# Tote robot for narrow shelving aisles

**Who needs it and why**
- Warehouses that store small goods in totes walk long distances for each order. They want totes brought to the picker.
- The product is a battery-driven robot. It drives through the aisles, takes totes from shelves on either side and carries several per trip.

**Volume**
- 1,000 robots a year.

**Totes and shelves (fixed)**
- Totes: 600 × 400 mm, 120 to 330 mm high, up to 30 kg, short end to the aisle.
- They stand on closed decks, up to 50 mm behind the shelf edge, with 100 mm between neighbours and 40 mm free behind.
- Lowest deck 450 mm above the floor, highest 3,750 mm.
- Aisles 1,110 mm wide; keep 40 mm free on each side while driving.

**Performance**
- Five totes, 150 kg, per trip.
- Driving speed at least 1.6 m/s.
- From lowest to highest deck in 10 s or less.
- Turns on the spot within a 1.8 m circle.
- Runs 5.4 h on a charge; recharges in 2 h.

**Size and mass**
- No higher than 5.0 m.
- No more than 550 kg without totes.

**Site**
- Dry indoor concrete with printed location codes and steps of up to 5 mm at the joints.
- 48 V charging stations: two contacts, centred 72 mm above the floor and 76 mm apart.

**Safety**
- People may enter the aisles. ISO 3691-4 applies.
- Emergency stops within reach of a standing person.

**Open**
- Layout, materials, processes and suppliers.

## Design

## What the aisle and the tote demand

The aisle's middle is 555 mm from the shelf edge, so a tote's far end can stand 555 + 50 + 600 = 1,205 mm away. The deck is closed, so nothing can go under the tote. The 100 mm gaps leave 600 mm for arms on both sides of a 400 mm tote.

Load cases:
- **Pulling a tote:** 30 kg × 9.81 × 0.4 friction = 118 N.
- **Braking with the fork high and one tote aboard:** two wheels pressed down with 825 N grip with 2 × 825 × 0.6 = 990 N, which slows 470 kg at 2.1 m/s². Hinged ahead of the axle, the wheel arms lighten the wheels in forward braking, which leaves about 1.6 m/s²; in reverse they load them, and the drivers must hold the braking to 2.1 m/s².
- **Five totes at rest:** 295 N on each storage place.

## Getting a tote past the mast

| Choice | Taken | Alternative | Why it loses |
|---|---|---|---|
| Mast | two columns, totes pass between them to trays behind | one column, trays beside the fork | 604 mm fork + 434 mm tray = 1,038 mm before any column; the aisle gives 1,030 |
| Drive | two wheels at mid-length, four casters | driven axle at one end | 580 mm off centre, the far end sweeps 1,380 mm: a 2.8 m circle |
| Lift | toothed belts | 25 mm screw, 25 mm lead | whirls at 15.1 × 10⁷ × 21.5 / 3,600² ≈ 250 rpm; 0.4 m/s needs 960 |
| Reach | two stages | one stage | 889 mm of stroke plus overlap makes an arm of about 1,040 mm; with 550 mm of width its diagonal is 1,176 mm and can't turn in the aisle |

The fork hangs 360 mm ahead of the axle, and stored totes sit about 430 mm behind it, so the two loads oppose each other. The turning fork sweeps a radius of 453 mm about the aisle's middle, inside the 1,000 mm wide base.

## Keeping wheels and casters on the floor

Each wheel hangs on a hinged arm. Its spring is 7 mm wire, 35 mm mean diameter, six turns: 92 N/mm. Compressed by 15 mm it gives 1,375 N. The levers halve that to 688 N, and the unit's own weight adds about 137 N. The arm moves 2° each way, 5.9 mm at the wheel.

The casters keep 440 × 9.81 − 1,650 = 2,666 N, which holds 2,666 × 0.38 = 1,013 N·m sideways with the casters trailing straight. Pulling at the top deck takes 118 N × 3.85 m = 454 N·m. A jammed tote at the rated 255 N takes 980 N·m. With the weight of the extended arms a far caster may then lift, but the whole weight still holds 1,640 N·m. The reach driver is therefore limited to its rated force above 2.7 m.

Wheel drives: 34 N·m rated on a 100 mm radius gives 680 N for the pair. Rolling 620 kg at 2% takes 122 N.

## A mast that stands on plate edges

Each column is a 55 × 150 mm aluminium extrusion, 4.2 m long, with passages for the belt. Nine crossbeams join the pair. Counted as plain 4 mm boxes, the columns lean about 5 mm at the top deck under the fork's overhang of 0.5 kN·m.

Braking with the fork at the top gives 117 kg × 2.1 × 4 m + about 100 kg of mast × 2.1 × 2 m + 0.5 kN·m of overhang ≈ 1.9 kN·m. Over two columns and 224 mm between bolts, that is 4.2 kN per stand. A flat floor plate would bend, so each column stands on two ribbed stands, boxed by a web and tied to side wall and rim.

## Lifting 117 kg

Carriage, fork and tote weigh about 117 kg: 1,148 N. A 1 kW motor gives 3.2 N·m × 20 × 0.9 / 0.0357 m = 1,600 N at 0.5 m/s. One shaft drives both belts and keeps the carriage level. Four ball blocks on two rails carry the overhang: 687 N of fork and tote × 0.57 m to the belts, over 206 mm and two rails, is about 950 N a block, and the carriage's own weight adds to it. Switches hold the lift to a creep over the last 180 mm; rubber buffers follow.

## Turn, reach and grip

**Turn.** Fork and tote have about 5 kg·m². Reaching 90°/s in 0.25 s takes 31 N·m; the drive is rated at 50. A crossed-roller bearing leaves its centre open for the slip ring.

**Reach.** Each stage moves 465 mm, together 930 mm against the 889 needed. A loop belt on the middle arm doubles the motion. The motor gives 510 N at the first stage and 255 N at the tote. Extended, the arms are 550 mm wide in the 600 mm available.

The motor's belt pulls the 12 mm cross shaft with about 600 N. On end bearings alone this bends it with 83 N·m, or 487 MPa, so a third bearing sits beside the pulley.

**Fingers.** Two 10 mm rods swing in behind the tote. At 127 N on a 107 mm lever the stress is 13.6 N·m / 98 mm³ = 139 MPa. At the drive's peak it is 232 MPa, or about 309 MPa inside the 15 mm bend, which C45 still takes; one finger that bore the whole peak on that lever would reach 463 MPa, or about 616 MPa in the bend, above the yield of bright C45. Before release, the peak force must be cut or the finger thickened. A thrust collar takes the pull, so the servo gives only torque.

**Fork tray.** It slides forward 50 mm to narrow the 237 mm gap to the shelf. Its front edge bends down and its sides flare, to catch a tote that stands low or aside.

## Pieces at a thousand robots a year

| Pieces | Material | Process | What it asks |
|---|---|---|---|
| Chassis, stands, wheel arms, carriage plates | S235 | laser, brake, weld, powder coat | critical holes and seats finished after welding |
| Columns, crossbeams, yoke, moving arms | 6063-T6 | extrusion, sawn and drilled | constant section; screw ports and ribs drawn in |
| Trays, fixed arms, fork tray | 5052-H32 | laser, brake, anodise | open bends |
| Fork plate | 6061-T6 | laser, drill, tap | flat, 6.35 mm |
| Nose, tail, hood, fork covers | ABS, 3 mm | vacuum forming, routed | at least 3° draft, round edges |
| Tray corners, 10,000 a year | PA6 | injection moulding | 2.5 mm walls, straight pull |
| Pins, axles, lift and reach shafts | C45 | turning; the two shafts ground | plain diameters |
| Bosses, lock sleeves, couplings | S235 | turning | plain rings |

Bought: gearmotors, wheels, casters, absorbers, rails, belts, bearings, slip ring, battery, drivers, scanners and cameras.

## Power and data to a turning fork

A 48 V, 42 Ah battery lies low in the chassis. Its trunk runs through a 100 A fuse and two contactors. Three feeds (48 V; 24 V with CAN and safety lines; Ethernet) climb behind the cable chain's guide, hang in the chain to the carriage and pass the slip ring. Each finger's lead has its own small chain.

Stop buttons, bumpers and scanners act on a safety controller, which opens both contactors and the torque-off lines.

## Building and servicing it

1. Weld and coat the chassis; fit casters, wheel units, battery, lift drive and electronics.
2. Bolt up the mast lying down, stand it on the chassis, plumb it on jack screws, shim, bolt and dowel.
3. Add head, carriage and belts, then the fork on its bearing.
4. Close the covers and hang the trays.

A hatch gives access to the charging socket and brake release. Deck and side covers unscrew.

## Check against the brief

- **Aisle:** met in the middle; 1,000 mm wide, 55 mm free each side. Whether steering error and yaw stay within the 15 mm to spare is to be tested.
- **Turning circle:** met; with the fork at its worst angle a corner reaches 360 + 453 = 813 mm from the axle's middle, so 1,626 mm.
- **Height:** met, 4,520 mm.
- **Mass:** not shown; 440 kg is planned, but a tally of estimates gives 501 kg, only 49 kg under the limit. The masses must be worked out piece by piece and the first robot weighed.
- **Decks:** met; the fork covers 400 to 4,190 mm.
- **Tote position:** met, with 41 mm of reach to spare, or 26 mm if the robot stands 15 mm off the aisle's middle. The fingers pull 95 mm above the tray, so they catch a 120 mm tote too.
- **Five totes:** met at rest; 295 N × 0.17 m on 28 mm between screw rows is 1.8 kN over four M5 screws, and the same 50 N·m stresses the 386 mm wide bend of the tray's bracket with 84 MPa. Shocks at floor joints and the bend's fatigue life have yet to be worked out. The 400 mm between crossbeams lets a 330 mm tote through.
- **Driving speed:** met, 1.8 m/s.
- **Lift time:** to be tested; 3.17 m at 0.5 m/s is 6.3 s plus ramps, but the lowest 130 mm lie in the creep zone and must be covered at 0.05 m/s or more.
- **Floor steps:** wheel travel met, 5.9 mm; the 75 mm casters are to be tested. Backing from a standstill onto a 5 mm step with five totes stored and one on the fork, a pair under half the casters' load, 2,216 N, needs 2,216 × 0.576 = 1,276 N, but the wheels grip with only about 730 N: larger casters or more grip must be worked out.
- **Location codes:** a camera at the axle's middle looks at the floor; reading at 1.8 m/s is to be tested.
- **Run time:** to be tested; 2,016 Wh allows 373 W on average.
- **Recharge:** to be tested; 2 h needs 21 A, and the contacts carry 60 A.
- **ISO 3691-4:** to be assessed with the chosen scanners; their performance level, the stopping distance with five totes and the stability with the fork high are still to be worked out.
- **Charging station:** height and spacing met, 72 mm above the floor and 76 mm apart. The contacts lie 17 mm behind the bumper's face, so the station's contacts must reach in under it; docking is to be tested.
- **Emergency stops:** met on both sides, with a button on each column at 1,477 mm, and behind, where the nearer one is 566 mm in from the tail. The left button alone would miss the right, where the mast is in the way; the right column's sits 54 mm further back, behind the fork's cables. Missed in front, where the nearest button is on the 257 mm high left shoulder and needs stooping. Before release, the nose must get another on a post ahead of where the arms reach out, clear of turning fork and scanner. Only the corners of the nose's ledge lie ahead of the arms and outside the fork's 453 mm sweep, and a straight post there stands in the scanner's view; its place, shape and stiffness have to be worked out.

A safe crossing from shelf to fork is missed. The tray spring gives only 10 to 21 N, so a heavy tote drags the tray home and bridges the whole gap itself; with its weight more than 300 − 237 = 63 mm toward its far end, it tips into the gap as it leaves the deck and can fall on someone in the aisle. Before release, the fork tray must be driven out to the shelf edge and held there while a tote crosses. Its drive and lock, a stroke of 237 mm instead of 50 mm, and rails that carry a 30 kg tote on the edge so far out have to be worked out. The model doesn't show these changes yet: it still has the sprung fork tray without a drive, the 10 mm fingers under the full peak force and the 75 mm casters, and lacks the stop button on the nose.

Accepted weak spot: large sheet parts need their edges brushed by hand before coating.

design.py (build123d, millimetres) builds the pieces and their assembly, and ends with product, the parts list, where each made piece names the folder of its shop programs. Its other words: bodies: what moves as one, the first standing still; joins: how the copies of a body hold; joints: a tree, each at 0 in the pose drawn; stops: copies that meet at the end of a range; loops: pins that close a linkage; couples: gears, screws, belts and cables; followers: pushed along until they touch; rolls: how it runs on the floor; springs: their two ends; cables: drawn only; order: each copy with the way it comes from, and how far; show: about six seconds of the product at work; along: threaded on before the wire is fixed; carries: the load of its use; yearly: how many are made in a year; spec: the ratings, loads, sizes and flows of such a product; turn: leaves its place by turning; drives: what moves each axis; tools: tool points with their payload. Part 1 of 6:

FILE: design.py
"""G case-handling tote robot: differential base, twin-column mast, turning telescopic fork."""
import functools
import math
from collections import namedtuple

from build123d import *


# The origin lies on the floor under the middle of the axle, and the nose points to -y.
# Pieces of the fork are drawn about the turn axis, its open end toward -x.

# Stock sheet and plate
T1, T15, T2, T3, T35, T5, T6, T8, T10, T13, T16, T19 = 0.91, 1.52, 1.9, 3.04, 3.42, 4.76, 6.35, 7.94, 9.53, 12.7, 15.88, 19.05
CLEARANCE = {3: 3.4, 4: 4.5, 5: 5.5, 6: 6.6, 8: 9, 10: 11}
PITCH = {3: 0.5, 4: 0.7, 5: 0.8, 6: 1, 8: 1.25, 10: 1.5}
CLINCH_SIZES, CLINCH_SHANK = {3: (4.2, 6.3, 1.5), 4: (5.4, 7.9, 2)}, 0.9  # self-clinching nuts: hole, body, height
TAKE_UP = 3  # an idler's slot, each way
SEAT_PRESS = 0.02  # bearing seats are this much tight
CHEEK_PLAY = 1  # end play of what goes between or through two welded cheeks
SIDES = (1, -1)
X, Y, Z = Vector(1, 0, 0), Vector(0, 1, 0), Vector(0, 0, 1)
CUT = Mode.SUBTRACT

# Chassis
FLOOR_Z, SKIN_Z = 35, 124
FLOOR_TOP, RIM_Z = FLOOR_Z + T10, SKIN_Z - T8
HULL_X, HULL_Y, SKIRT_X = 460, 465, 295
SKIRT_R, SKIRT_ANGLE = 765, 21
TAIL_SKIRT = [(SKIRT_X, 690), (120, 755)]
BASE_HALF, BASE_R, BASE_CORNER, TAIL_CENTRE = 500, 800, 88, 100
BUMPER_T, BUMPER_Z, BUMPER_ENDS, BUMPER_TAB, BUMPER_LEAD_Z = 22, 95, {-1: -425, 1: 290}, 6, 104
WELL_X, WELL_FRONT, WELL_REAR = 450, -440, 400
CASTER_X, CASTER_Y, CASTER_D, CASTER_TRAIL, CASTER_HOLES, CASTER_PLATE = 380, 580, 75, 35, 62, 4

# Wheel drives
WHEEL_D, WHEEL_W, WHEEL_X = 200, 50, 417
AXLE_Z, WHEEL_FACE, WHEEL_WEB, WHEEL_PCD = WHEEL_D / 2, 396, 12, 50
SWING_X, SWING_GAP = 370, 50
SWING_IN, SWING_OUT = SWING_X - T13 / 2, SWING_X + T13 / 2
PIVOT, EAR, TOGGLE, HINGE, LOCK = (-170, AXLE_Z), (-170, 185), (-330, 180), (-388, 185), (-365, 96)  # (y, z) of the pins
PIN_D, PIN_L, PIN_HEAD, PIN_GROOVE, CLIP_T = 16, 76, (22, 4), 12, 1.3  # the groove takes a DIN 6799 12 clip
PIN_GRIP = SWING_GAP + 2 * T10 + CHEEK_PLAY
BOSS_D, BOSS_L, BUSH_D, BUSH_L = 30, SWING_GAP - CHEEK_PLAY, 18, 20
EYE_D, CLEVIS_W, CLEVIS_GAP, SEAT = 10, 26, 13.5, 34
ABSORBER_L = math.dist(EAR, TOGGLE)
COIL_WIRE, COIL_D, COIL_TURNS, COIL_FREE = 7, 42, 6, 107
LOCK_SLEEVE = (SWING_GAP - T13) / 2
WHEEL_TRAVEL = 2  # degrees of the swing arm each way: 6 mm at the wheel

# Skin of the base
WALL, DRAFT = 3, 3  # formed ABS
LEAN = math.tan(math.radians(DRAFT))
DECK_POST = 170
SKIN_X, SKIN_EDGE, SHOULDER_Z, DECK_Z = 482, 12, 257, FLOOR_TOP + DECK_POST + T3 + T2
SHOULDER_X, DECK_X = 362, 332
NOSE_SEAM, TAIL_SEAM, SEAM_GAP = -400, 280, 1
NOSE_R, NOSE_WALL_R, NOSE_LEDGE_Z = 783, 690, 152
TAIL_R, TAIL_WALL_R, TAIL_LEDGE_Z, LID_R, LID_Z = 683, 600, 157, 675, 214
LEDGE_CORNER, WALL_CORNER = 70, 30
HOOD_X, HOOD_Y, HOOD_Z, HOOD_DRAFT = 300, 660, 412, 8
SEAM_Z, SEAM_PAIR, LEDGE_SCREW_Y = 138, 12, 525
HATCH, HATCH_HOLES = (302, 416, 143, 203), [(34, 154), (34, 192)]
LAMP_ANGLE, LAMP_DEPTH = 36, 19
LAMP_WINDOWS = [[(-73, 215, 4), (-43, 241, 8), (68, 241, 12), (68, 215, 4)], [(-73, 209, 4), (68, 209, 4), (68, 183, 12), (-47, 183, 8)]]
MAST_NOTCH_X, MAST_NOTCH_Y = 385, 60
SLOPE_X, SLOPE_FOOT = 290, 168
BASE_STOP, ANTENNA = (440, -452), (388, -460)
SCANNER_W, SCANNER_H, SCANNER_HOLES, GUARD_HOLES = 60, 50, 20, 44

# Mast
COLUMN_X, COLUMN_W, COLUMN_Y, COLUMN_D = 347.5, 55, 120, 150
COLUMN_IN, COLUMN_OUT, COLUMN_REAR = COLUMN_X - COLUMN_W / 2, COLUMN_X + COLUMN_W / 2, COLUMN_Y + COLUMN_D
STAND_TOP, STAND_W, STAND_SPAN, STAND_FLANGE, STAND_BEND = 180, 85, 81, 66, 10
FOOT_BOLT, FOOT_JACK, DOWEL_D, DOWEL_L = (13, 112), (12, 134), 8, 20
WEB_TOP, FEED_Z = STAND_TOP - T8 - STAND_BEND, 130
COLUMN_MID, COLUMN_Z, COLUMN_TOP = COLUMN_Y + COLUMN_D / 2, STAND_TOP + T13, 4400
COLUMN_WALL, COLUMN_THICK = 4, 8
RAIL_SHOULDER = 3  # the left rail is the datum and lies against it; the right one is run in with the carriage
PORTS = [(COLUMN_X + a * 17, COLUMN_MID + b * 67) for a in SIDES for b in SIDES]
GUSSET_TOP, GUSSET_REAR, GUSSET_HOLES = 520, 372, (445, 474, 503)
BEAM_Y, BEAM_T, BEAM_H, BEAM_PORT, BEAM_ROW, BEAM_HOLES = 249, 25, 50, 15, 14, (-133, -105, 105, 133)
FOOT_BEAM, FIRST_BEAM, BEAM_PITCH, BEAMS, TRAYS = 397, 740, 450, 8, 5
LEVELS = [FIRST_BEAM + k * BEAM_PITCH for k in range(BEAMS)]
TRAY_X, TRAY_FRONT, TRAY_REAR, TRAY_WALL, TRAY_LIP, TRAY_CORNER = 217, 113, 734, 28, 46, 20  # for a 600 x 400 tote
TRAY_MOUTH, TRAY_GUIDE_Y, TRAY_FLARE = 119, 180, 7
BRACKET_X, BRACKET_L, BRACKET_CHEEK = 205, 130, (26, 16)
RIDGE_Y, RIDGE_H, RIDGE_SLOPES = 123, 3.5, (35, 25)  # the tote rides in over the first slope and stays behind the second when the robot stops
CORNER_WALL, CORNER_HOLE = 2.5, -11
RAIL_Z, RAIL_W, RAIL_H, RAIL_END, RAIL_PITCH, RAIL_HOLES = 250, 23, 22, 34, 60, 69  # HGR25; each rail is clamped on as the jig for its column's holes
BLOCK_H, BLOCK_HOLES, BLOCK_ZS = 40, 35, (1607, 1813)  # HGH25CA
HEAD_X, HEAD_FRONT, HEAD_REAR, HEAD_TOP, HEAD_SKIRT, HEAD_SPAN = 388, 102, 282, 4520, 4374, 284
HEAD_PANEL, HEAD_EYE, HEAD_CHAMFER = (100, 140, 6), 48, 14
HEAD_PLATE_TOP = COLUMN_TOP + T10
STOP_Y, STOP_Z, STOP_BOX, STOP_DEPTH = 180, 1477, (25, 64, 70), 14
RIGHT_STOP_Y = 234  # behind the fork's cables
RIGHT_LEAD_Y = RIGHT_STOP_Y + 8  # in the column's rear void
SWITCH_Y, KNOB_Z, KNOB_D, KNOB_L = 199, 277, 28, 42
LEVER_Z, LEVER_BOOT, LEVER_L, LEVER_LEAN = 307, 22, 57, 45
KNOB_THREAD, LEVER_THREAD, SWITCH_DEPTH = 16, 12, 16
CHAIN_X, CHAIN_W, CHAIN_T, CHAIN_R, CHAIN_LINK = -405, 40, 25, 50, 30
CHAIN_END, GUIDE_EDGE, GUIDE_T, GUIDE_LEGS = 60, CHAIN_X - CHAIN_W / 2 - 4, 2.5, 26
GUIDE_HOLE, GUIDE_TIE, FEED_HOLE = 6.2, 7, 18  # the screw holes take up the scatter of their pitch over 2 m
FEEDS = {-9: 2356, 0: 2376, 9: 2396}  # each feed's place across the chain, and the height at which it turns down into it
CHAIN_Y, CHAIN_FIXED, CHAIN_BEND, CHAIN_MOVING, GUIDE_Z, GUIDE_TOP = 122, 2314, 1035, 1750, 262, 2423

# Lift: 8M belts on 28 teeth
LIFT_TEETH, LIFT_OD, LIFT_BELT_W, LIFT_BELT_T, LIFT_PULLEY_W, LIFT_FLANGE = 28, 70, 25, 2.2, 32, 78
LIFT_X, LIFT_Y, LIFT_Z, IDLER_Z = 339, 178, FLOOR_TOP + 80, 4470
LIFT_SHAFT_D, LIFT_SHAFT_L, PILLOW_X = 25, 712, 272
KEY_W, KEY_H, KEY_DEPTH, KEY_L, KEY_XS = 8, 7, 4, 40, (330, 0, -330)  # DIN 6885 A
BELT_SLOT = (188, 235)
REDUCER_HALF, REDUCER_PCD, TORQUE_MOUNT, MOUNT_D, MOUNT_H = 48, 76, (85, 378), 40, 30
IDLER_GAP, IDLER_CHEEK_TOP, AXLE_D, AXLE_L, IDLER_BEARING = 45, 4502, 20, 78, (42, 12)  # 6004
BRIDGE_POST = 125  # leaves 9 under the sole plates: room for leads, none for a finger
BUFFER_D, BUFFER_H, FOOT_BUFFER, FOOT_POST = 30, 30, (270, 88), 153
TOP_W, TOP_FRONT, TOP_REAR, TOP_Z, TOP_STEP_Z = 32, 204, 278, 4297, 4355
TOP_BUFFER, TOP_BUFFER_H, TOP_SCREW_ZS = (COLUMN_IN - TOP_W / 2, TOP_FRONT + BUFFER_D / 2), 70, (4320, 4355)
TOP_STEP_Y, TOP_INSERT = TOP_FRONT + BUFFER_D + 1, 14  # the buffer is screwed on from above
LIMIT_ZS, LIMIT_Y, LIMIT_T = (465, 4100), 165, 8  # the carriage's cheek covers a switch over the last 180 mm each way; a stop from full speed takes 120
PICK_LOW, PICK_HIGH = 400, 4190

# Carriage
SLIDER_Y = COLUMN_Y - BLOCK_H
CHEEK_X, CHEEK_TOP, CHEEK_REAR = 296, 1780, 232
SLIDER_Z, SLIDER_H, SLIDER_T = sum(BLOCK_ZS) / 2, 296, 14  # faced from 15.88 after welding
SLIDER_OUT, SLIDER_COVER_T, SLIDER_SCREW_PITCH = COLUMN_X + 26, 2.28, 150
SLIDER_SINK = (11, 8)  # counterbores for the block screws
YOKE_Y, YOKE_D, YOKE_Z, YOKE_H = 55, 50, 1524, 118
STRIKER_X, STRIKER_L, STRIKER_PITCH, STRIKER_ROW = 242, 100, 33, YOKE_Y + 9
YOKE_PORTS, YOKE_PORT_D = [(92, YOKE_Z + YOKE_H / 2 + k * 39) for k in (-1, 0, 1)], 8.5
YOKE_DOWELS, DOWEL_DEPTH = [(YOKE_Y + 10, YOKE_Z + z) for z in (10, YOKE_H - 10)], 11
APRON_X, APRON_Z, APRON_TOP = 225, 1534, 1640
CANTILEVER_TOP, CANTILEVER_R, RIB_X = 1630, 115, 60
CLAMP_Z, CLAMP_H, CLAMP_W, CLAMP_T, CLAMP_BOLTS = 1714, 64, 46, 10, (34, 40)  # a plate of eight teeth on each end of the belt
LIFT_GROOVE = 5.2
STRAND_Y = LIFT_Y + LIFT_OD / 2

# Fork turn and reach: 5M belts on 20 teeth
TURN_Y = -360
SMALL_TEETH, SMALL_OD, SMALL_W, SMALL_FLANGE, SMALL_HUB, BELT_W, BELT_T = 20, 30.7, 13, 35, 12, 10, 1.5
WIDE_W, WIDE_BELT_W = 18, 15  # the belts that take a motor's whole torque
TURN_TEETH, TURN_OD, TURN_H, TURN_LIP, TURN_BORE, GROOVE_D, GROOVE_H = 150, 237.6, 20, 3, 135, 3.2, 16.5
GROOVE_R = TURN_OD / 2 - 0.5
RING_ID, RING_OD, RING_H, RING_SPLIT, RING_PCD = 80, 165, 22, 124, (97, 148)  # crossed-roller ring RU124
RING_Z = CANTILEVER_TOP + TURN_LIP
HUB_D, HUB_SPIGOT, CABLE_BORE = 112, 4, 60
SLIP_D, SLIP_Z, SLIP_NECK, SLIP_FLANGE, SLIP_PCD, SLIP_TAB = 48, 1583, 34, (56, 6), 46, (36, 1)
TURN_RANGE = (-182, 2)
LUG_HALF, LUG_TOP, TURN_BUFFER, TURN_STUD, TURN_BUFFER_Y, TURN_BUFFER_Z = 22, 140, (20, 20), (6, 10), 131, 1642
DOG_L, DOG_H, DOG_NOSE, DOG_HOLES = 78, 14, 18, (28, 68)
PLATE_Z = 1664
PLATE_TOP = PLATE_Z + T6
PINION_X, TURN_TAKE_UP, TURN_BELT_Z = 373.5, 1, 1641.5  # for 240 teeth of belt
SERVO_FLANGE, SERVO_L, SERVO_PILOT, SERVO_PCD = 60, 175, 40, 52
SERVO_REACH = PLATE_TOP - TURN_BELT_Z
REACH_SHAFT, REACH_SHAFT_D, REACH_SHAFT_L, REACH_MOTOR, REACH_BELT_Y = (326, 1702), 12, 574, (340, 1798.5), 42
MOTOR_PLATE_Y = REACH_BELT_Y + SERVO_REACH - T5
MOUNT_Y, MOUNT_SPAN, MOUNT_SLOT_Z, MOUNT_DROP, MOUNT_RISE = MOTOR_PLATE_Y - T5, (309, 384), 1742, 8, 2  # let down, the motor takes the belt over its flange
SHAFT_SEAT = 21 - SEAT_PRESS / 2  # for the thin ring of bearing F6801, which its flange locates
STROKE, TRAY_STROKE = 465, 50

# Skin of the fork
FORK_Z, FORK_TOP = 1660, 1937
FORK_NOSE, FORK_SHOULDER, FORK_END, FORK_BACK = -326, 338, 402, 444
FORK_HALF, FORK_END_HALF, BACK_HALF = 302, 207, 139
CROWN = 6
BEAD_ZS, BEAD_W, BEAD_SLOPE, BEAD_FLOOR, BEAD_END, BEAD_SCREW_X = (1728, 1878), 14, 28, 298, 365, 274
BACK_Z, BACK_TOP, BACK_FRONT = 1647, 1947, 294
BAY_HALF, BAY_REAR, MOUTH = 238, 300, (277, 1672, 1920)
BACK_TRIM, BACK_NOTCH = (395, 1925), (100, 412)

# Telescopic arms, from the outside in; MGN15 rails stand in the gaps
MINI_STACK, ARM_FRONT, ARM_REAR = 16, -320, 300
GAP = MINI_STACK + T35  # a pad under the blocks leaves 4 over the idlers
BELT_OFF, STUD_H = MINI_STACK / 2, 15.4  # a belt's middle, from the arm that carries its idlers
FIXED_OUT = 285
FIXED_IN = FIXED_OUT - T5
MIDDLE_OUT = FIXED_IN - GAP
MIDDLE_IN = MIDDLE_OUT - T6
INNER_OUT = MIDDLE_IN - GAP
INNER_IN = INNER_OUT - T5
ARM_RIB, MIDDLE_SPAN, INNER_SPAN = (14, 4), (1702, 1911), (1720, 1882)  # the moving arms are ribbed extrusions
MIDDLE_RIBS, INNER_RIBS = (1733, 1793, 1861, MIDDLE_SPAN[1] - ARM_RIB[1]), (INNER_SPAN[0], INNER_SPAN[1] - ARM_RIB[1])
ARM_RAIL_L, ARM_RAIL_X, OUTER_RAIL_Z, INNER_RAIL_Z = 600, -18, 1888, 1750
OUTER_BLOCKS, INNER_BLOCKS, TRAY_BLOCKS = (-296, -206), (170, 260), (-180, 60)
TRAY_RAIL_L, TRAY_RAIL_X, TRAY_RAIL_Y = 400, -60, 130
MINI_W, MINI_H, MINI_HOLES, MINI_PITCH = 15, 10, (20, 25), 40
ARM_RAIL_HOLES, TRAY_RAIL_HOLES = (range((MINI_PITCH - length) // 2, length // 2, MINI_PITCH) for length in (ARM_RAIL_L, TRAY_RAIL_L))
LOOP_Z, LOOP_XS, REACH_IDLER_X = 1850, (-285, 280), -289  # for belts of 1230 and 1330
STRAND = SMALL_OD / 2 + BELT_T / 2
CLAMP_X, ANCHOR_X, MINI_CLAMP, MINI_CLAMP_HOLES = 235, -235, (40, 22, 16.5), (13, 7)
FINGER_X, FINGER_Z, FINGER_L, FINGER_D, FINGER_BEND, FINGER_W = -321, 1784, 112, 10, 15, 16  # its back lies 608 ahead of the pusher, for a 600 tote
FINGER_BLOCK, FINGER_BUSH, FINGER_HOLES = (44, 34), (12, 15), (28, 24)
COUPLING_D, COUPLING_BORE, COUPLING_PIN_D, FINGER_EDGE = 14, FINGER_D + 0.1, 3, 0.8
COUPLING_X, COUPLING_L, COUPLING_PINS = FINGER_BEND + FINGER_BLOCK[0] + 1, 26, (7, 20)  # here and in the next line, x counts from the finger
FINGER_SHANK, FINGER_SERVO = COUPLING_X + COUPLING_L / 2, (COUPLING_X + COUPLING_L + 3, 60, 36)
FINGER_Y = INNER_OUT + FINGER_W / 2
CARRIER_Y, CARRIER_Z, CARRIER_R, CARRIER_H, CARRIER_BEND_X, CARRIER_END_X = MIDDLE_IN - BELT_OFF, 1775, 18, 11, 255, 222  # the cable chain of a finger
CARRIER_TOP = CARRIER_Z + 2 * CARRIER_R
CARRIER_END, CARRIER_HOLES, LEDGE_X, LEDGE_L = (26, 10, 15.5), 8, 50, 420
ANCHOR_SPAN = (CARRIER_TOP - 9, round(LOOP_Z - STRAND + MINI_CLAMP[1] / 2))
ANCHOR_Y, FINGER_LEAD = CARRIER_Y + GAP - BELT_OFF, (FIXED_IN - 4.5, CARRIER_TOP + 6.5)
PUSHER_X, PUSHER_Z, PUSHER_H, TIE_Z, TIE_H = 292, 1772, 64, 1897, 25  # the pusher passes over a tray's guides, and has room behind it for the buffers' stroke
SLED_Z, SLED_HALF, SLED_WALL = PLATE_TOP + MINI_STACK, 211, 24
SLED_WING, SLED_FLARE, SLED_RAMP, SLED_RAMP_ANGLE = 80, 26, 24, 20  # they take in a tote that stands 30 aside or 8 low
DOG_X = PUSHER_X + T3
SPRING_Y, SPRING_Z, SPRING_L, SEAT_T = -60, PLATE_TOP + 7, 50, 10
SPRING_WIRE, SPRING_D, SPRING_TURNS, SPRING_FREE = 1, 12, 36, 150
SEAT_X = DOG_X + T3 + SPRING_L
BUFFER_BLOCK, BUFFER_HOLES, SMALL_STUD = (40, 16, ARM_RIB[0]), (16, 32), (4, 8)
REACH_BUFFER, REACH_BUFFER_Z = (13, 10), 1834  # one at each end of a middle arm's slot meets the anchor block
TRAY_BUFFER, TRAY_BUFFER_Y, ROD_BUFFER, SLED_TAB = (13, 15), -100, (12, 15), 20  # the tray's tab ends on one at home, and its rod on the other when it is out
ROD_D, ROD_L = 6, SPRING_L + SEAT_T + TRAY_STROKE + ROD_BUFFER[1]
WALL_X, CAMERA_Z = 304, 1845
NOSE_CAMERA = (30, 70, 14)  # under the front of the fork plate
TURN_SENSOR, TURN_SENSOR_SIZE = -161, (40, 26, 12)
REACH_SENSOR, SENSOR_L, SENSOR_GAP, HOLDER = (-50, PUSHER_Z), 32, 7, (10, 30, 14)  # it looks at the pusher from behind the buffers' stroke, and is on for the last 3 mm of the way home

# Electrics
SHELF_POST = 50
SHELF_TOP = SKIN_Z + SHELF_POST + T5
BATTERY = (440, 300, 150)
BATTERY_Y, EAR_T, EAR_L = -275, 3, 14
Unit = namedtuple("Unit", "size sockets")  # sockets on its top: (x, y, diameter of the lead)
SOCKET_H = 10
DRIVER = Unit((44, 120, 110), {"motor": (0, -45, 13), "power": (0, -20, 13), "bus in": (10, 0, 5), "bus out": (-10, 0, 5), "torque off": (0, 20, 4), "resistor": (0, 45, 7)})
FUSE_BLOCK = Unit((90, 120, 40), {"lift": (3, -20, 13), "left": (20, -20, 13), "right": (37, -20, 13), "fork": (-12, -45, 9), "service": (12, -45, 9), "converter": (30, 5, 7), "battery minus": (-36, 10, 10),
                                  "charge minus": (36, 25, 10), "in": (-36, 45, 10), "out": (-18, 45, 10), "switched": (0, 45, 10), "charge": (18, 45, 10)})
CONVERTER = Unit((60, 120, 50), {"in": (-10, 5, 7), "out": (15, 45, 7)})
COMPUTER = Unit((55, 120, 120), {"fork": (-20, -48, 7), "battery": (-10, -34, 3), "right antenna": (0, -48, 3), "reader": (10, -34, 5), "left antenna": (20, -48, 3), "drives": (-15, 0, 5), "safety": (15, 0, 5),
                                 "charge": (-20, 48, 4), "supply": (0, 48, 5), "control": (20, 48, 5)})
SAFETY = Unit((70, 120, 100), {"high limit": (-28, -48, 3), "low limit": (-21, -34, 3), "service": (-14, -48, 3), "nose scanner": (-7, -34, 6), "mast stop": (0, -48, 4), "right stop": (-14, -20, 4), "reset": (7, -34, 3), "tail bumper": (14, -48, 4),
                               "base stop": (21, -34, 4), "nose bumper": (28, -48, 4), "computer": (-20, 0, 5), "lift": (-26, 20, 4), "left": (-16, 20, 4), "right": (-6, 20, 4),
                               "second": (-26, 48, 4), "first": (-12, 48, 4), "supply": (4, 48, 6), "tail scanner": (24, 48, 6)})
CONTACTOR = Unit((56, 50, 70), {"front": (0, -12, 10), "rear": (0, 12, 10), "coil": (-18, 0, 4), "across": (18, 0, 4)})
FUSE = Unit((36, 50, 40), {"front": (0, -12, 10), "rear": (0, 12, 10)})
PRECHARGE = Unit((24, 50, 20), {"lead": (0, 0, 4)})
RESISTOR = Unit((40, 70, 22), {"lead": (0, -20, 7)})
FRONT_ROW, REAR_ROW = 415, 555
SHELF_UNITS = {name: (unit, Vector(x, y, SHELF_TOP)) for y, row in (
    (FRONT_ROW, [("right driver", DRIVER, -205), ("left driver", DRIVER, -155), ("lift driver", DRIVER, -105), ("fuse block", FUSE_BLOCK, -30), ("converter", CONVERTER, 55), ("computer", COMPUTER, 122), ("safety", SAFETY, 195)]),
    (REAR_ROW, [("main fuse", FUSE, -180), ("first contactor", CONTACTOR, -130), ("second contactor", CONTACTOR, -68), ("precharge", PRECHARGE, -24), ("charge contactor", CONTACTOR, 22)])) for name, unit, x in row}
UNITS = {**SHELF_UNITS, "brake resistor": (RESISTOR, Vector(-272, 350, FLOOR_TOP))}
SERVICE, SERVICE_SPOT = (40, 70, 155), Vector(420, 345, FLOOR_TOP)  # behind the hatch
BOARD, BOARD_HOLES, BOARD_T, BOARD_POST = (110, 70), (100, 60), 1.6, 8
POWER_BOARD = Pos(125, 555, SHELF_TOP + BOARD_POST)
POWER_PLUGS = {"in": (-34, -25), "computer": (-12, -25), "control": (10, -27), "safety": (34, -25), "fork": (-30, 27), "right lamp": (8, 27), "left lamp": (30, 27)}
FORK_PLUGS = {"turn home": (-36, -28), "control": (-12, -28), "power": (16, -27), "reach home": (49, -12), "turn motor": (27, 27), "reach motor": (-7, 27), "rear finger": (-34, 28), "front finger": (-49, 17.5)}
FORK_BOARD = Plane((WALL_X + T2 + BOARD_POST, -150, 1800), x_dir=Y, z_dir=X).location


def outline(corners):
    """A face from corners (u, v) or (u, v, radius)."""
    spots = [Vector(*c[:2]) for c in corners]
    edges, ends = [], []
    for k, (corner, here) in enumerate(zip(corners, spots)):
        back, ahead = (spots[k - 1] - here).normalized(), (spots[(k + 1) % len(spots)] - here).normalized()
        radius, half = corner[2] if len(corner) > 2 else 0, math.radians(back.get_angle(ahead)) / 2
        run = radius / math.tan(half)
        ends.append((here + back * run, here + ahead * run))
        if radius:
            edges.append(Edge.make_three_point_arc(ends[-1][0], here + (back + ahead).normalized() * (radius / math.sin(half) - radius), ends[-1][1]))
    edges += [Edge.make_line(ends[k - 1][1], ends[k][0]) for k in range(len(ends)) if (ends[k - 1][1] - ends[k][0]).length > 1e-6]
    face = Face(Wire(edges))
    return face if face.normal_at().Z > 0 else -face


def pad(u0, u1, v0, v1, radius=0):
    return outline([(u0, v0, radius), (u1, v0, radius), (u1, v1, radius), (u0, v1, radius)])


def mirrored(half):
    """The corners of an outline that is symmetric about u = 0, from those of one half."""
    return [*half, *((-c[0], *c[1:]) for c in half[::-1])]


def strip(path, t, radius=None):
    """The section of a bent sheet: path is one face by its sharp corners, and the metal lies to its left."""
    spots = [Vector(*p[:2]) for p in path]
    ways = [(b - a).normalized() for a, b in zip(spots, spots[1:])]
    near, far = [], []
    for k, here in enumerate(spots):
        before, after = ways[max(k - 1, 0)], ways[min(k, len(ways) - 1)]
        there = here + Z.cross(before + after) * (t / (1 + before.dot(after)))
        inner, turn = path[k][2] if len(path[k]) > 2 else radius or t, before.cross(after).Z
        radii = (0, 0) if abs(turn) < 1e-9 else (inner + t, inner) if turn > 0 else (inner, inner + t)
        near.append((here.X, here.Y, radii[0]))
        far.append((there.X, there.Y, radii[1]))
    return outline(near + far[::-1])


def across(axis, at):
    """The sketch plane across an axis: (y, z) for x, (x, z) for y, (x, y) for z."""
    return {"x": Plane.YZ.offset(at), "y": Plane.XZ.offset(-at), "z": Plane.XY.offset(at)}[axis]


def prism(axis, face, start, end, mode=Mode.ADD):
    """Extrudes a sketch along an axis, in the part that is being built."""
    extrude(across(axis, start) * face, end - start, dir={"x": X, "y": Y, "z": Z}[axis], mode=mode)


def block(x0, x1, y0, y1, z0, z1, mode=Mode.ADD, radius=0):
    prism("z", pad(x0, x1, y0, y1, radius), z0, z1, mode)


def rod(axis, spots, d, start, end, mode=Mode.ADD):
    """Cylinders along an axis, at spots of its sketch plane."""
    way = {"x": X, "y": Y, "z": Z}[axis]
    add([Solid.make_cylinder(d / 2, abs(end - start), Plane(across(axis, min(start, end)).from_local_coords(p), z_dir=way)) for p in spots], mode=mode)


def slot(u0, u1, v, w):
    return pad(u0, u1, v - w / 2, v + w / 2, w / 2)


def end_plan(radius, corner, seam, way, half=SKIN_X):
    """Plan of the nose (way -1) or the tail (1): straight sides from the seam, round corners and an arc."""
    shift = TAIL_CENTRE * (way > 0)
    centre = Vector(half - corner, math.sqrt((radius - corner) ** 2 - (half - corner) ** 2))
    side, crest = Vector(half, centre.Y), centre.normalized() * radius
    middle, start = centre + (X + centre.normalized()).normalized() * corner, way * seam - shift
    edges = [Edge.make_line((-half, start), (half, start)), Edge.make_three_point_arc(crest, (0, radius), (-crest.X, crest.Y))]
    for s in SIDES:
        a, b, c = (Vector(s * p.X, p.Y) for p in (side, middle, crest))
        edges += [Edge.make_line((s * half, start), a), Edge.make_three_point_arc(a, b, c)]
    return Face(Wire(edges)).rotate(Axis.Z, 90 - 90 * way).translate((0, shift))


def skin_x(z):
    return SKIN_X - (z - SKIN_Z) * LEAN


def tier(radius, corner, seam, way, bottom, top, edge, inset, recess=None):
    """One drafted tier of a base shell, rounded along its top, running on past its rim and its seam; inset gives the room inside."""
    bottom -= 8 + inset
    shrink = inset + (bottom - SKIN_Z) * LEAN
    with BuildPart(mode=Mode.PRIVATE) as body:
        prism("z", end_plan(radius - shrink, corner - inset, seam - way * (60 + inset), way, SKIN_X - shrink), bottom, top - inset)
        draft([f for f in body.faces() if abs(f.normal_at().Z) < 0.1 and way * f.normal_at().Y > -0.9], Plane.XY.offset(bottom), DRAFT)
        if recess:
            prism("y", recess, -NOSE_R, 0, CUT)
        crown = [f for f in body.faces() if f.normal_at().Z > 0.3]
        rim = [e for f in crown for e in f.edges() if sum(e in g.edges() for g in crown) == 1]
        fillet([e for e in rim if way * (e.center().Y - seam) > -30], edge - inset)
    return body.part


def deck_recess(inset=0):
    """The well between the shoulders, into which the carriage sinks."""
    shift = inset * math.tan(math.atan2(SHOULDER_Z - DECK_Z, SHOULDER_X - DECK_X) / 2)
    top = SHOULDER_Z - inset
    return outline(mirrored([(DECK_X + shift, DECK_Z - inset, 9 + inset), (SHOULDER_X + shift, top, 15 - inset), (SKIN_X + 20, top), (SKIN_X + 20, top + 50)]))


@functools.cache
def nose_body(inset=0):
    with BuildPart() as body:
        add(tier(NOSE_WALL_R, WALL_CORNER, NOSE_SEAM, -1, SKIN_Z, SHOULDER_Z + 5, SKIN_EDGE, inset, deck_recess(inset)))
        add(tier(NOSE_R, LEDGE_CORNER, NOSE_SEAM, -1, SKIN_Z, NOSE_LEDGE_Z, 9, inset))
    return body.part


@functools.cache
def tail_body(inset=0):
    with BuildPart() as body:
        add(tier(TAIL_WALL_R, WALL_CORNER, TAIL_SEAM, 1, SKIN_Z, LID_Z, 7, inset))
        add(tier(TAIL_R, LEDGE_CORNER, TAIL_SEAM, 1, SKIN_Z, TAIL_LEDGE_Z, 9, inset))
    return body.part


@functools.cache
def hood_body(inset=0):
    """The hood on the lid that overhangs the tail scanner's slot."""
    bottom = SHOULDER_Z - 10
    shrink, front = inset - 10 * math.tan(math.radians(HOOD_DRAFT)), TAIL_SEAM - 50
    with BuildPart() as body:
        prism("z", outline(mirrored([(HOOD_X - shrink, front), (HOOD_X - shrink, HOOD_Y - shrink, 50 - shrink)])), bottom, HOOD_Z - inset)
        draft([f for f in body.faces() if abs(f.normal_at().Z) < 0.1 and f.normal_at().Y > -0.9], Plane.XY.offset(bottom), HOOD_DRAFT)
        fillet(body.edges().group_by(Axis.Z)[-1].sort_by(Axis.Y)[1:], 14 - inset)
        add(tier(LID_R, WALL_CORNER, TAIL_SEAM, 1, LID_Z, SHOULDER_Z, SKIN_EDGE, inset))
        foot = body.edges().filter_by(lambda e: e.bounding_box().size.Z < 0.01 and abs(e.center().Z - SHOULDER_Z + inset) < 0.01)
        fillet([e for e in foot if e.bounding_box().max.X < HOOD_X + 1 and e.bounding_box().min.X > -HOOD_X - 1 and e.center().Y > front + 1], 5 + inset)
    return body.part


def crowned(crest, open_end, inset):
    """A section in (u, z) whose face bulges out to u = crest, half way up the fork."""
    middle, half = (FORK_Z + FORK_TOP) / 2, (FORK_TOP - FORK_Z) / 2
    radius, high = (half**2 + CROWN**2) / (2 * CROWN) - inset, half + 20
    u = crest - inset - radius + math.sqrt(radius**2 - high**2)
    spots = [(u, middle + high), (open_end, middle + high), (open_end, middle - high), (u, middle - high)]
    return Face(Wire([Edge.make_three_point_arc(spots[0], (crest - inset, middle), spots[3]), *(Edge.make_line(a, b) for a, b in zip(spots, spots[1:]))]))


@functools.cache
def flank_body(inset=0, depth=BACK_HALF):
    """The fork's side cover on the +y side: crowned flank with two beads, chamfer and crowned end."""
    way = Vector(FORK_END - FORK_SHOULDER, FORK_END_HALF - FORK_HALF).normalized()
    start = Vector(FORK_SHOULDER, FORK_HALF) - Z.cross(way) * inset
    a, b = start - way * 30, start + way * 260
    wedge = [(y, z + s * ((FORK_HALF - CROWN - y) * LEAN - inset)) for z, s, ys in ((FORK_Z, -1, (0, FORK_HALF + 5)), (FORK_TOP, 1, (FORK_HALF + 5, 0))) for y in ys]
    with BuildPart() as body:
        prism("x", crowned(FORK_HALF, depth, inset), FORK_NOSE - 20, FORK_BACK)
        prism("x", outline(wedge), FORK_NOSE - 30, FORK_BACK + 10, Mode.INTERSECT)
        end = (across("y", FORK_HALF + 40) * crowned(FORK_END, FORK_NOSE - 60, inset)).rotate(Axis((FORK_END, FORK_END_HALF), Z), DRAFT)
        extrude(end, 300, dir=-Y.rotate(Axis.Z, DRAFT), mode=Mode.INTERSECT)
        prism("z", outline([(a.X, a.Y), (b.X, b.Y), (b.X, 0), (FORK_NOSE + inset - FORK_HALF * LEAN, 0), (FORK_NOSE + inset + (a.Y - FORK_HALF) * LEAN, a.Y)]), FORK_Z - 30, FORK_TOP + 30, Mode.INTERSECT)
        fillet([e for e in body.edges() if e.bounding_box().max.Y > depth + 1], 7 - inset)
        for z in BEAD_ZS:
            floor, half = BEAD_FLOOR - inset, BEAD_W / 2 + inset * math.tan(math.radians(BEAD_SLOPE / 2))
            mouth = half + 9 / math.tan(math.radians(BEAD_SLOPE))
            prism("x", outline([(floor, z - half, 4 + inset), (floor + 9, z - mouth), (floor + 9, z + mouth), (floor, z + half, 4 + inset)]), FORK_NOSE - 20, BEAD_END, CUT)
    return body.part


@functools.cache
def back_body(inset=0, front=BACK_FRONT):
    """The fork's back cover: a bowed end between the two side covers."""
    half, start = BACK_HALF - 1 - inset, FORK_END + 4 - inset * 0.5
    spread = (start - front) * LEAN
    spots = [(start, half - (start - BACK_FRONT) * LEAN), (front, half + (BACK_FRONT - front) * LEAN)]
    spots += [(x, -y) for x, y in spots[::-1]]
    plan = Face(Wire([Edge.make_three_point_arc(spots[0], (FORK_BACK - inset, 0), spots[3]), *(Edge.make_line(a, b) for a, b in zip(spots, spots[1:]))]))
    with BuildPart() as body:
        prism("z", plan, BACK_Z - 20, BACK_TOP + 20)
        side = [(x, z + s * (inset + (x - BACK_FRONT) * LEAN)) for z, s, xs in ((BACK_Z, 1, (front, FORK_BACK + 5)), (BACK_TOP, -1, (FORK_BACK + 5, front))) for x in xs]
        prism("y", outline(side), -FORK_HALF, FORK_HALF, Mode.INTERSECT)
        fillet([e for e in body.edges() if e.bounding_box().max.X > front + 1], 8 - inset)
    return body.part


# Fasteners. A place lies on the face under the head, and its z axis points out of the work. Screws in metal go in with medium threadlocker.
Screws = namedtuple("Screws", "name head d length places height", defaults=[0])
CAP, BUTTON, SUNK, GRUB, CLINCH, POST = "ISO4762", "ISO7380", "ISO10642", "ISO4026", "CLINCH", "hexagon standoff, male-female,"
FASTENERS = []


def facing(spot, way):
    return Plane(Vector(spot), z_dir=Vector(way)).location


def screws(name, head, d, length, way, spots, height=0):
    """A set of like screws; way is one direction, or a function of the spot."""
    FASTENERS.append(Screws(name, head, d, length, [facing(p, way(Vector(p)) if callable(way) else way) for p in spots], height))
    return FASTENERS[-1]


def on_posts(name, head, length, posts, through):
    """The screws that hold a sheet, through thick, on top of these standoffs."""
    FASTENERS.append(Screws(name, head, posts.d, length, [p * Pos(Z=posts.height + through) for p in posts.places]))
    return FASTENERS[-1]


def behind(name, s, grip):
    """Self-clinching nuts for these screws, in the back of a sheet that lies grip under their heads."""
    FASTENERS.append(Screws(name, CLINCH, s.d, CLINCH_SHANK, [p * Pos(Z=-grip) * Rot(X=180) for p in s.places]))
    return FASTENERS[-1]


def out_x(spot):
    return X * math.copysign(1, spot.X)


def out_y(spot):
    return Y * math.copysign(1, spot.Y)


def in_x(spot):
    return -out_x(spot)


def in_y(spot):
    return -out_y(spot)


def off_skin(spot):
    return (out_x(spot) + Z * LEAN).normalized()


def circle(count, d, start=0):
    return [(d / 2 * math.cos(a), d / 2 * math.sin(a)) for k in range(count) for a in [math.radians(start + 360 * k / count)]]


def corners(u, v):
    return [(a * u / 2, b * v / 2) for a in SIDES for b in SIDES]


def ears(spot, size):
    return [spot + Vector(0, s * (size[1] + EAR_L) / 2, EAR_T) for s in SIDES]


def bumper_tabs(way):
    centre = TAIL_CENTRE * (way > 0)
    return [(s * x, y) for s in SIDES for x, y in ((466, way * 485), (335, way * (centre + round(math.sqrt((BASE_R - centre - 36) ** 2 - 335**2)))))]


def roof_z(y):
    """Underside of the top wall of the fork's side covers."""
    return FORK_TOP - WALL + (FORK_HALF - CROWN - abs(y)) * LEAN


def crown_z(x):
    """Underside of the top wall of the fork's back cover."""
    return BACK_TOP - WALL - (x - BACK_FRONT) * LEAN


CASTERS = corners(2 * CASTER_X, 2 * CASTER_Y)
SCANNERS = [Pos(0, -NOSE_WALL_R, NOSE_LEDGE_Z), Pos(0, TAIL_CENTRE + TAIL_WALL_R, TAIL_LEDGE_Z) * Rot(Z=180)]
SEAMS = [(s, y) for s in SIDES for y in (NOSE_SEAM, TAIL_SEAM)]
TRAY_PLACES = [Pos(Z=z + BEAM_H / 2) for z in LEVELS[:TRAYS]]
CORNER_PLACES = [Pos(s * (TRAY_X - TRAY_CORNER), TRAY_REAR - TRAY_CORNER, -CORNER_WALL) * Rot(Z=45 - 45 * s) for s in SIDES]
CORNER_STUDS = [facing((tray * corner * Pos(CORNER_HOLE, CORNER_HOLE, CORNER_WALL + T2)).position, -Z) for tray in TRAY_PLACES for corner in CORNER_PLACES]
STANDS = [Pos(s * COLUMN_X, COLUMN_MID) * Rot(Z=90 - 90 * k) for s in SIDES for k in SIDES]
FOOT_DOWELS = [p * Pos(-FOOT_JACK[0], FOOT_JACK[1], COLUMN_Z - DOWEL_L) for p in STANDS]
DOGS = [Rot(Z=-s * TURN_RANGE[1]) * Pos(LUG_HALF + TURN_BUFFER[1], s * TURN_BUFFER_Y) for s in SIDES]
REACH_ENDS = [(ANCHOR_X - MINI_CLAMP[0] / 2, -X), (ANCHOR_X + MINI_CLAMP[0] / 2 + STROKE, X)]  # where the anchor block's faces come to lie on the middle arm, and the way that they look
REACH_STOPS = [Plane((x, s * MIDDLE_OUT, REACH_BUFFER_Z), x_dir=way, z_dir=s * Y).location * Pos(REACH_BUFFER[1]) for s in SIDES for x, way in REACH_ENDS]
TRAY_STOP = Pos(DOG_X + T3 + TRAY_BUFFER[1], TRAY_BUFFER_Y, PLATE_TOP)
BUFFER_SEAT = facing((0, 0, BUFFER_BLOCK[2] / 2), -X)
FORK = Pos(0, TURN_Y)

CASTER_SCREWS = screws("Caster screw", CAP, 6, 12, -Z, [(x + u, y + v, RIM_Z - CASTER_PLATE) for x, y in CASTERS for u, v in corners(CASTER_HOLES, CASTER_HOLES)])
BUMPER_SCREWS = screws("Bumper screw", CAP, 5, 12, -Z, [(*p, RIM_Z - BUMPER_TAB) for way in (-1, 1) for p in bumper_tabs(way)])
REDUCER_SCREWS = screws("Reducer screw", CAP, 6, 20, out_x, [(s * SWING_OUT, y, AXLE_Z + z) for s in SIDES for y, z in circle(6, 102)])
WHEEL_SCREWS = screws("Wheel screw", CAP, 6, 20, out_x, [(s * (WHEEL_FACE + WHEEL_WEB), y, AXLE_Z + z) for s in SIDES for y, z in circle(6, WHEEL_PCD)])
LOCK_SCREWS = screws("Lock screw", CAP, 10, 40, out_x, [(s * (SWING_X + SWING_GAP / 2 + T10), *LOCK) for s in SIDES])
BATTERY_SCREWS = screws("Battery screw", CAP, 8, 12, Z, [(x, BATTERY_Y + y, FLOOR_TOP + EAR_T) for x, y in corners(BATTERY[0] + 36, 220)])
READER_SCREWS = screws("Reader screw", CAP, 4, 10, Z, ears(Z * FLOOR_TOP, (60, 60)))
CHARGE_SCREWS = screws("Charge screw", CAP, 5, 12, Y, [(s * 85, TAIL_SKIRT[1][1] + 7, 72) for s in SIDES])
PILLOW_SCREWS = screws("Pillow screw", CAP, 10, 22, Z, [(x, LIFT_Y + y, FLOOR_TOP + 13) for x, y in corners(2 * PILLOW_X, 105)])
LIFT_MOTOR_SCREWS = screws("Lift motor screw", CAP, 8, 20, X, [(REDUCER_HALF + T6, LIFT_Y + y, LIFT_Z + z) for y, z in circle(4, REDUCER_PCD, 45)])
TORQUE_SCREWS = screws("Torque mount screw", CAP, 8, 16, Z, [(*TORQUE_MOUNT, FLOOR_TOP + MOUNT_H + T6)])
PULLEY_SCREWS = screws("Pulley screw", GRUB, 6, 12, Y, [(s * (LIFT_X - 25), LIFT_Y + LIFT_SHAFT_D / 2 + 12, LIFT_Z) for s in SIDES])
PILLOW_SET_SCREWS = screws("Bearing set screw", GRUB, 5, 5, Y, [(s * (PILLOW_X - 17), LIFT_Y + LIFT_SHAFT_D / 2 + 5, LIFT_Z) for s in SIDES])
FOOT_POST_SCREWS = screws("Foot post screw", CAP, 8, 25, -Z, [(s * FOOT_BUFFER[0], FOOT_BUFFER[1], FLOOR_Z) for s in SIDES])
DECK_POSTS = screws("Deck post", POST, 5, 7, Z, [(s * 312, y, FLOOR_TOP) for s in SIDES for y in (-360, -90)], DECK_POST)
BRIDGE_POSTS = screws("Bridge post", POST, 5, 7, Z, [(s * x, y, FLOOR_TOP) for s in SIDES for x, y in ((100, 60), (228, 60), (228, 212), (100, 240))], BRIDGE_POST)
LEDGE_POSTS = screws("Ledge post", POST, 5, 7, Z, [(s * 440, -585, SKIN_Z) for s in SIDES], NOSE_LEDGE_Z - WALL - SKIN_Z)
NOSE_POSTS = screws("Nose post", POST, 5, 7, Z, [(s * GUARD_HOLES, -NOSE_WALL_R - 35, SKIN_Z) for s in SIDES], NOSE_LEDGE_Z - WALL - SKIN_Z)
TAIL_POSTS = screws("Tail post", POST, 5, 7, Z, [(s * GUARD_HOLES, TAIL_CENTRE + TAIL_WALL_R + 35, SKIN_Z) for s in SIDES], TAIL_LEDGE_Z - WALL - SKIN_Z)
HOOD_POSTS = screws("Hood post", POST, 5, 7, Z, [(s * x, y, SKIN_Z) for s in SIDES for x, y in ((400, 430), (330, 520))], SHOULDER_Z - WALL - SKIN_Z)
SHELF_POSTS = screws("Shelf post", POST, 5, 7, Z, [(s * x, y, SKIN_Z) for s in SIDES for x, y in ((250, 420), (205, 580))], SHELF_POST)
POWER_POSTS = screws("Power board post", POST, 3, 4, Z, [(POWER_BOARD * Pos(*p, -BOARD_POST)).position for p in corners(*BOARD_HOLES)], BOARD_POST)
DECK_SCREWS = on_posts("Deck screw", BUTTON, 12, DECK_POSTS, T3 + T2)
BRIDGE_SCREWS = on_posts("Bridge screw", BUTTON, 8, BRIDGE_POSTS, T2)
LEDGE_SCREWS = on_posts("Ledge screw", BUTTON, 10, LEDGE_POSTS, WALL)
NOSE_SCREWS = on_posts("Nose guard screw", BUTTON, 12, NOSE_POSTS, WALL + T3)
TAIL_SCREWS = screws("Tail guard screw", BUTTON, 5, 12, Z, [p.position + Z * (TAIL_POSTS.height + WALL + T3) for p in TAIL_POSTS.places])
HOOD_SCREWS = on_posts("Hood screw", BUTTON, 10, HOOD_POSTS, WALL)
SHELF_SCREWS = on_posts("Shelf screw", CAP, 12, SHELF_POSTS, T5)
POWER_SCREWS = on_posts("Power board screw", BUTTON, 6, POWER_POSTS, BOARD_T)
UNIT_SCREWS = screws("Unit screw", CAP, 4, 8, Z, [p for unit, spot in SHELF_UNITS.values() for p in ears(spot, unit.size)])
FLOOR_UNIT_SCREWS = screws("Floor unit screw", CAP, 4, 10, Z, [*ears(UNITS["brake resistor"][1], RESISTOR.size), *ears(SERVICE_SPOT, SERVICE)])
SEAM_SCREWS = screws("Seam screw", BUTTON, 4, 8, off_skin, [*((s * skin_x(SEAM_Z), y + k * SEAM_PAIR, SEAM_Z) for s, y in SEAMS for k in SIDES), *((s * skin_x(SEAM_Z), LEDGE_SCREW_Y, SEAM_Z) for s in SIDES)])
HATCH_SCREWS = screws("Hatch screw", BUTTON, 4, 8, off_skin, [(skin_x(z), TAIL_SEAM + y, z) for y, z in HATCH_HOLES])
SCANNER_SCREWS = screws("Scanner screw", BUTTON, 4, 8, in_y, [(place * Pos(s * SCANNER_HOLES, 0, 24)).position for place in SCANNERS for s in SIDES])
SLOPE_SCREWS = screws("Slope screw", BUTTON, 4, 8, -Y, [(s * 265, BEAM_Y - BEAM_T / 2 - T2, FOOT_BEAM - BEAM_ROW) for s in SIDES])

FOOT_BOLTS = screws("Foot bolt", CAP, 8, 22, Z, [(s * COLUMN_X + x, COLUMN_MID + y, COLUMN_Z) for s in SIDES for x, y in corners(2 * FOOT_BOLT[0], 2 * FOOT_BOLT[1])])  # driven with a 300 extension between the gussets
JACK_SCREWS = screws("Jack screw", GRUB, 8, 12, Z, [(p * Pos(*FOOT_JACK, STAND_TOP + 12)).position for p in STANDS])  # the mast is plumbed on them, shimmed, bolted down and dowelled
SOLE_SCREWS = screws("Sole screw", CAP, 8, 30, -Z, [(s * x, y, STAND_TOP) for s in SIDES for x, y in PORTS])
HEAD_SCREWS = screws("Head screw", CAP, 8, 25, Z, [(s * x, y, HEAD_PLATE_TOP) for s in SIDES for x, y in PORTS])
GUSSET_SCREWS = screws("Gusset screw", BUTTON, 6, 14, lambda p: out_x(p) if abs(p.X) > COLUMN_X else in_x(p), [(s * x, BEAM_Y, z) for s in SIDES for x in (COLUMN_OUT + T6, COLUMN_IN - T6) for z in GUSSET_HOLES])
BEAM_SCREWS = screws("Beam screw", CAP, 6, 25, out_x, [(s * (COLUMN_IN + COLUMN_THICK), BEAM_Y, z + k * BEAM_PORT) for s in SIDES for z in (FOOT_BEAM, *LEVELS) for k in SIDES])
RAIL_SCREWS = screws("Rail screw", CAP, 6, 25, -Y, [(s * COLUMN_X, COLUMN_Y - 13, RAIL_Z + RAIL_END + k * RAIL_PITCH) for s in SIDES for k in range(RAIL_HOLES)])
TRAY_SCREWS = screws("Tray screw", CAP, 5, 25, Y, [(x, BEAM_Y + BEAM_T / 2 + T3, z + k * BEAM_ROW) for z in LEVELS[:TRAYS] for x in BEAM_HOLES for k in SIDES])
TENSION_SCREWS = screws("Tension screw", CAP, 6, 40, Z, [(s * LIFT_X + k * (IDLER_GAP + T13) / 2, LIFT_Y, IDLER_CHEEK_TOP) for s in SIDES for k in SIDES])
TOP_POST_SCREWS = screws("Top post screw", CAP, 6, 40, in_x, [(s * (COLUMN_IN - TOP_W), BEAM_Y, z) for s in SIDES for z in TOP_SCREW_ZS])
TOP_BUFFER_SCREWS = screws("Top buffer screw", CAP, 8, 65, Z, [(s * TOP_BUFFER[0], TOP_BUFFER[1], HEAD_PLATE_TOP) for s in SIDES])
HEAD_COVER_SCREWS = screws("Head cover screw", BUTTON, 4, 8, lambda p: Y if p.Y > COLUMN_MID else -Y, [(s * 250, y, HEAD_SKIRT + 14) for y in (HEAD_FRONT, HEAD_REAR) for s in SIDES])
HEAD_NUTS = behind("Head cover nut", HEAD_COVER_SCREWS, T15 + T3)
STOP_SCREWS = screws("Stop box screw", BUTTON, 4, 6, out_x, [(s * (COLUMN_OUT + T15), middle + y, STOP_Z + z) for s, middle in ((1, STOP_Y), (-1, RIGHT_STOP_Y)) for y, z in corners(40, STOP_BOX[2] + 20)])

LIMIT_SCREWS = screws("Limit screw", CAP, 3, 8, X, [(LIMIT_T / 2 - COLUMN_IN, LIMIT_Y + k * 6, z - 11) for z in LIMIT_ZS for k in SIDES])
GUIDE_SCREWS = screws("Guide screw", BUTTON, 5, 8, -X, [(-COLUMN_OUT - GUIDE_T, 150, 340 + 500 * k) for k in range(5)])
CHAIN_SCREWS = screws("Chain screw", BUTTON, 4, 8, Y, [(CHAIN_X + k * 8, CHAIN_Y + CHAIN_T / 2 + GUIDE_T, CHAIN_FIXED - 15) for k in SIDES])
CHAIN_COVER_SCREWS = screws("Chain cover screw", BUTTON, 4, 8, -X, [(GUIDE_EDGE - GUIDE_T - T15, CHAIN_Y, z) for z in (CHAIN_FIXED + 20, GUIDE_TOP - 20)])
CHAIN_COVER_NUTS = behind("Chain cover nut", CHAIN_COVER_SCREWS, T15 + GUIDE_T)

BLOCK_SCREWS = screws("Block screw", CAP, 6, 12, -Y, [(s * COLUMN_X + u, SLIDER_Y - SLIDER_T + SLIDER_SINK[1], z + v) for s in SIDES for z in BLOCK_ZS for u, v in corners(BLOCK_HOLES, BLOCK_HOLES)])
YOKE_SCREWS = screws("Yoke screw", CAP, 10, 35, out_x, [(s * (CHEEK_X + T13), *p) for s in SIDES for p in YOKE_PORTS])
APRON_SCREWS = screws("Apron screw", CAP, 8, 20, -Y, [(s * x, YOKE_Y - T10, z) for s in SIDES for x in (143, 207) for z in (1548, 1590)])
BAR_SCREWS = screws("Clamp bar screw", CAP, 6, 25, in_x, [(s * CHEEK_X, STRAND_Y + LIFT_BELT_T + T13 / 2, CLAMP_Z + k * CLAMP_H / 2) for s in SIDES for k in (-1, 0, 1)])
CLAMP_PLATES = [Pos(s * LIFT_X, STRAND_Y, CLAMP_Z + k * CLAMP_H / 2) for s in SIDES for k in SIDES]
CLAMP_SCREWS = screws("Clamp screw", CAP, 5, 20, -Y, [(p * Pos(u, -CLAMP_T, v)).position for p in CLAMP_PLATES for u, v in corners(*CLAMP_BOLTS)])
STRIKER_SCREWS = screws("Striker screw", CAP, 5, 12, -Z, [(s * STRIKER_X + k * STRIKER_PITCH, STRIKER_ROW, YOKE_Z - T3) for s in SIDES for k in (-1, 0, 1)])
SLIDER_HOLES = [(SLIDER_Y - SLIDER_T / 2, SLIDER_Z + k * SLIDER_SCREW_PITCH / 2) for k in SIDES]
SLIDER_SCREWS = screws("Slider cover screw", BUTTON, 5, 8, X, [(SLIDER_OUT + SLIDER_COVER_T, *p) for p in SLIDER_HOLES])
HANGER_SCREWS = screws("Hanger screw", CAP, 5, 12, -X, [(-SLIDER_OUT - SLIDER_COVER_T - T3, *p) for p in SLIDER_HOLES])
LINK_SCREWS = screws("Chain end screw", BUTTON, 4, 8, Y, [(CHAIN_X + k * 8, CHAIN_Y - 2 * CHAIN_R + CHAIN_T / 2 + T3, CHAIN_MOVING - 15) for k in SIDES])

# The rest are placed about the turn axis.
RING_SCREWS = screws("Ring screw", CAP, 5, 30, Z, [(*p, RING_Z + RING_H - 5.4) for p in circle(10, RING_PCD[1])])
PRESS_SCREWS = screws("Press block screw", BUTTON, 6, 30, -Z, [(s * 12, TURN_OD / 2 + BELT_T + 10, CANTILEVER_TOP - T16) for s in SIDES])
DOG_SCREWS = screws("Dog screw", CAP, 5, 20, -Z, [(p * Pos(x, 0, PLATE_Z - DOG_H)).position for p in DOGS for x in DOG_HOLES])
ROTOR_SCREWS = screws("Rotor screw", BUTTON, 3, 12, Z, [(*p, PLATE_TOP) for p in circle(4, SLIP_PCD, 45)])
STATOR_SCREWS = screws("Stator screw", BUTTON, 4, 10, -Z, [(s * SLIP_TAB[0], 0, CANTILEVER_TOP - T16 - SLIP_TAB[1]) for s in SIDES])
HUB_SCREWS = screws("Hub screw", CAP, 5, 25, Z, [(*p, PLATE_TOP) for p in circle(10, RING_PCD[0], 18)])
TURN_MOTOR_SCREWS = screws("Turn motor screw", BUTTON, 5, 16, -Z, [(PINION_X + x, y, PLATE_Z) for x, y in circle(4, SERVO_PCD, 45)])
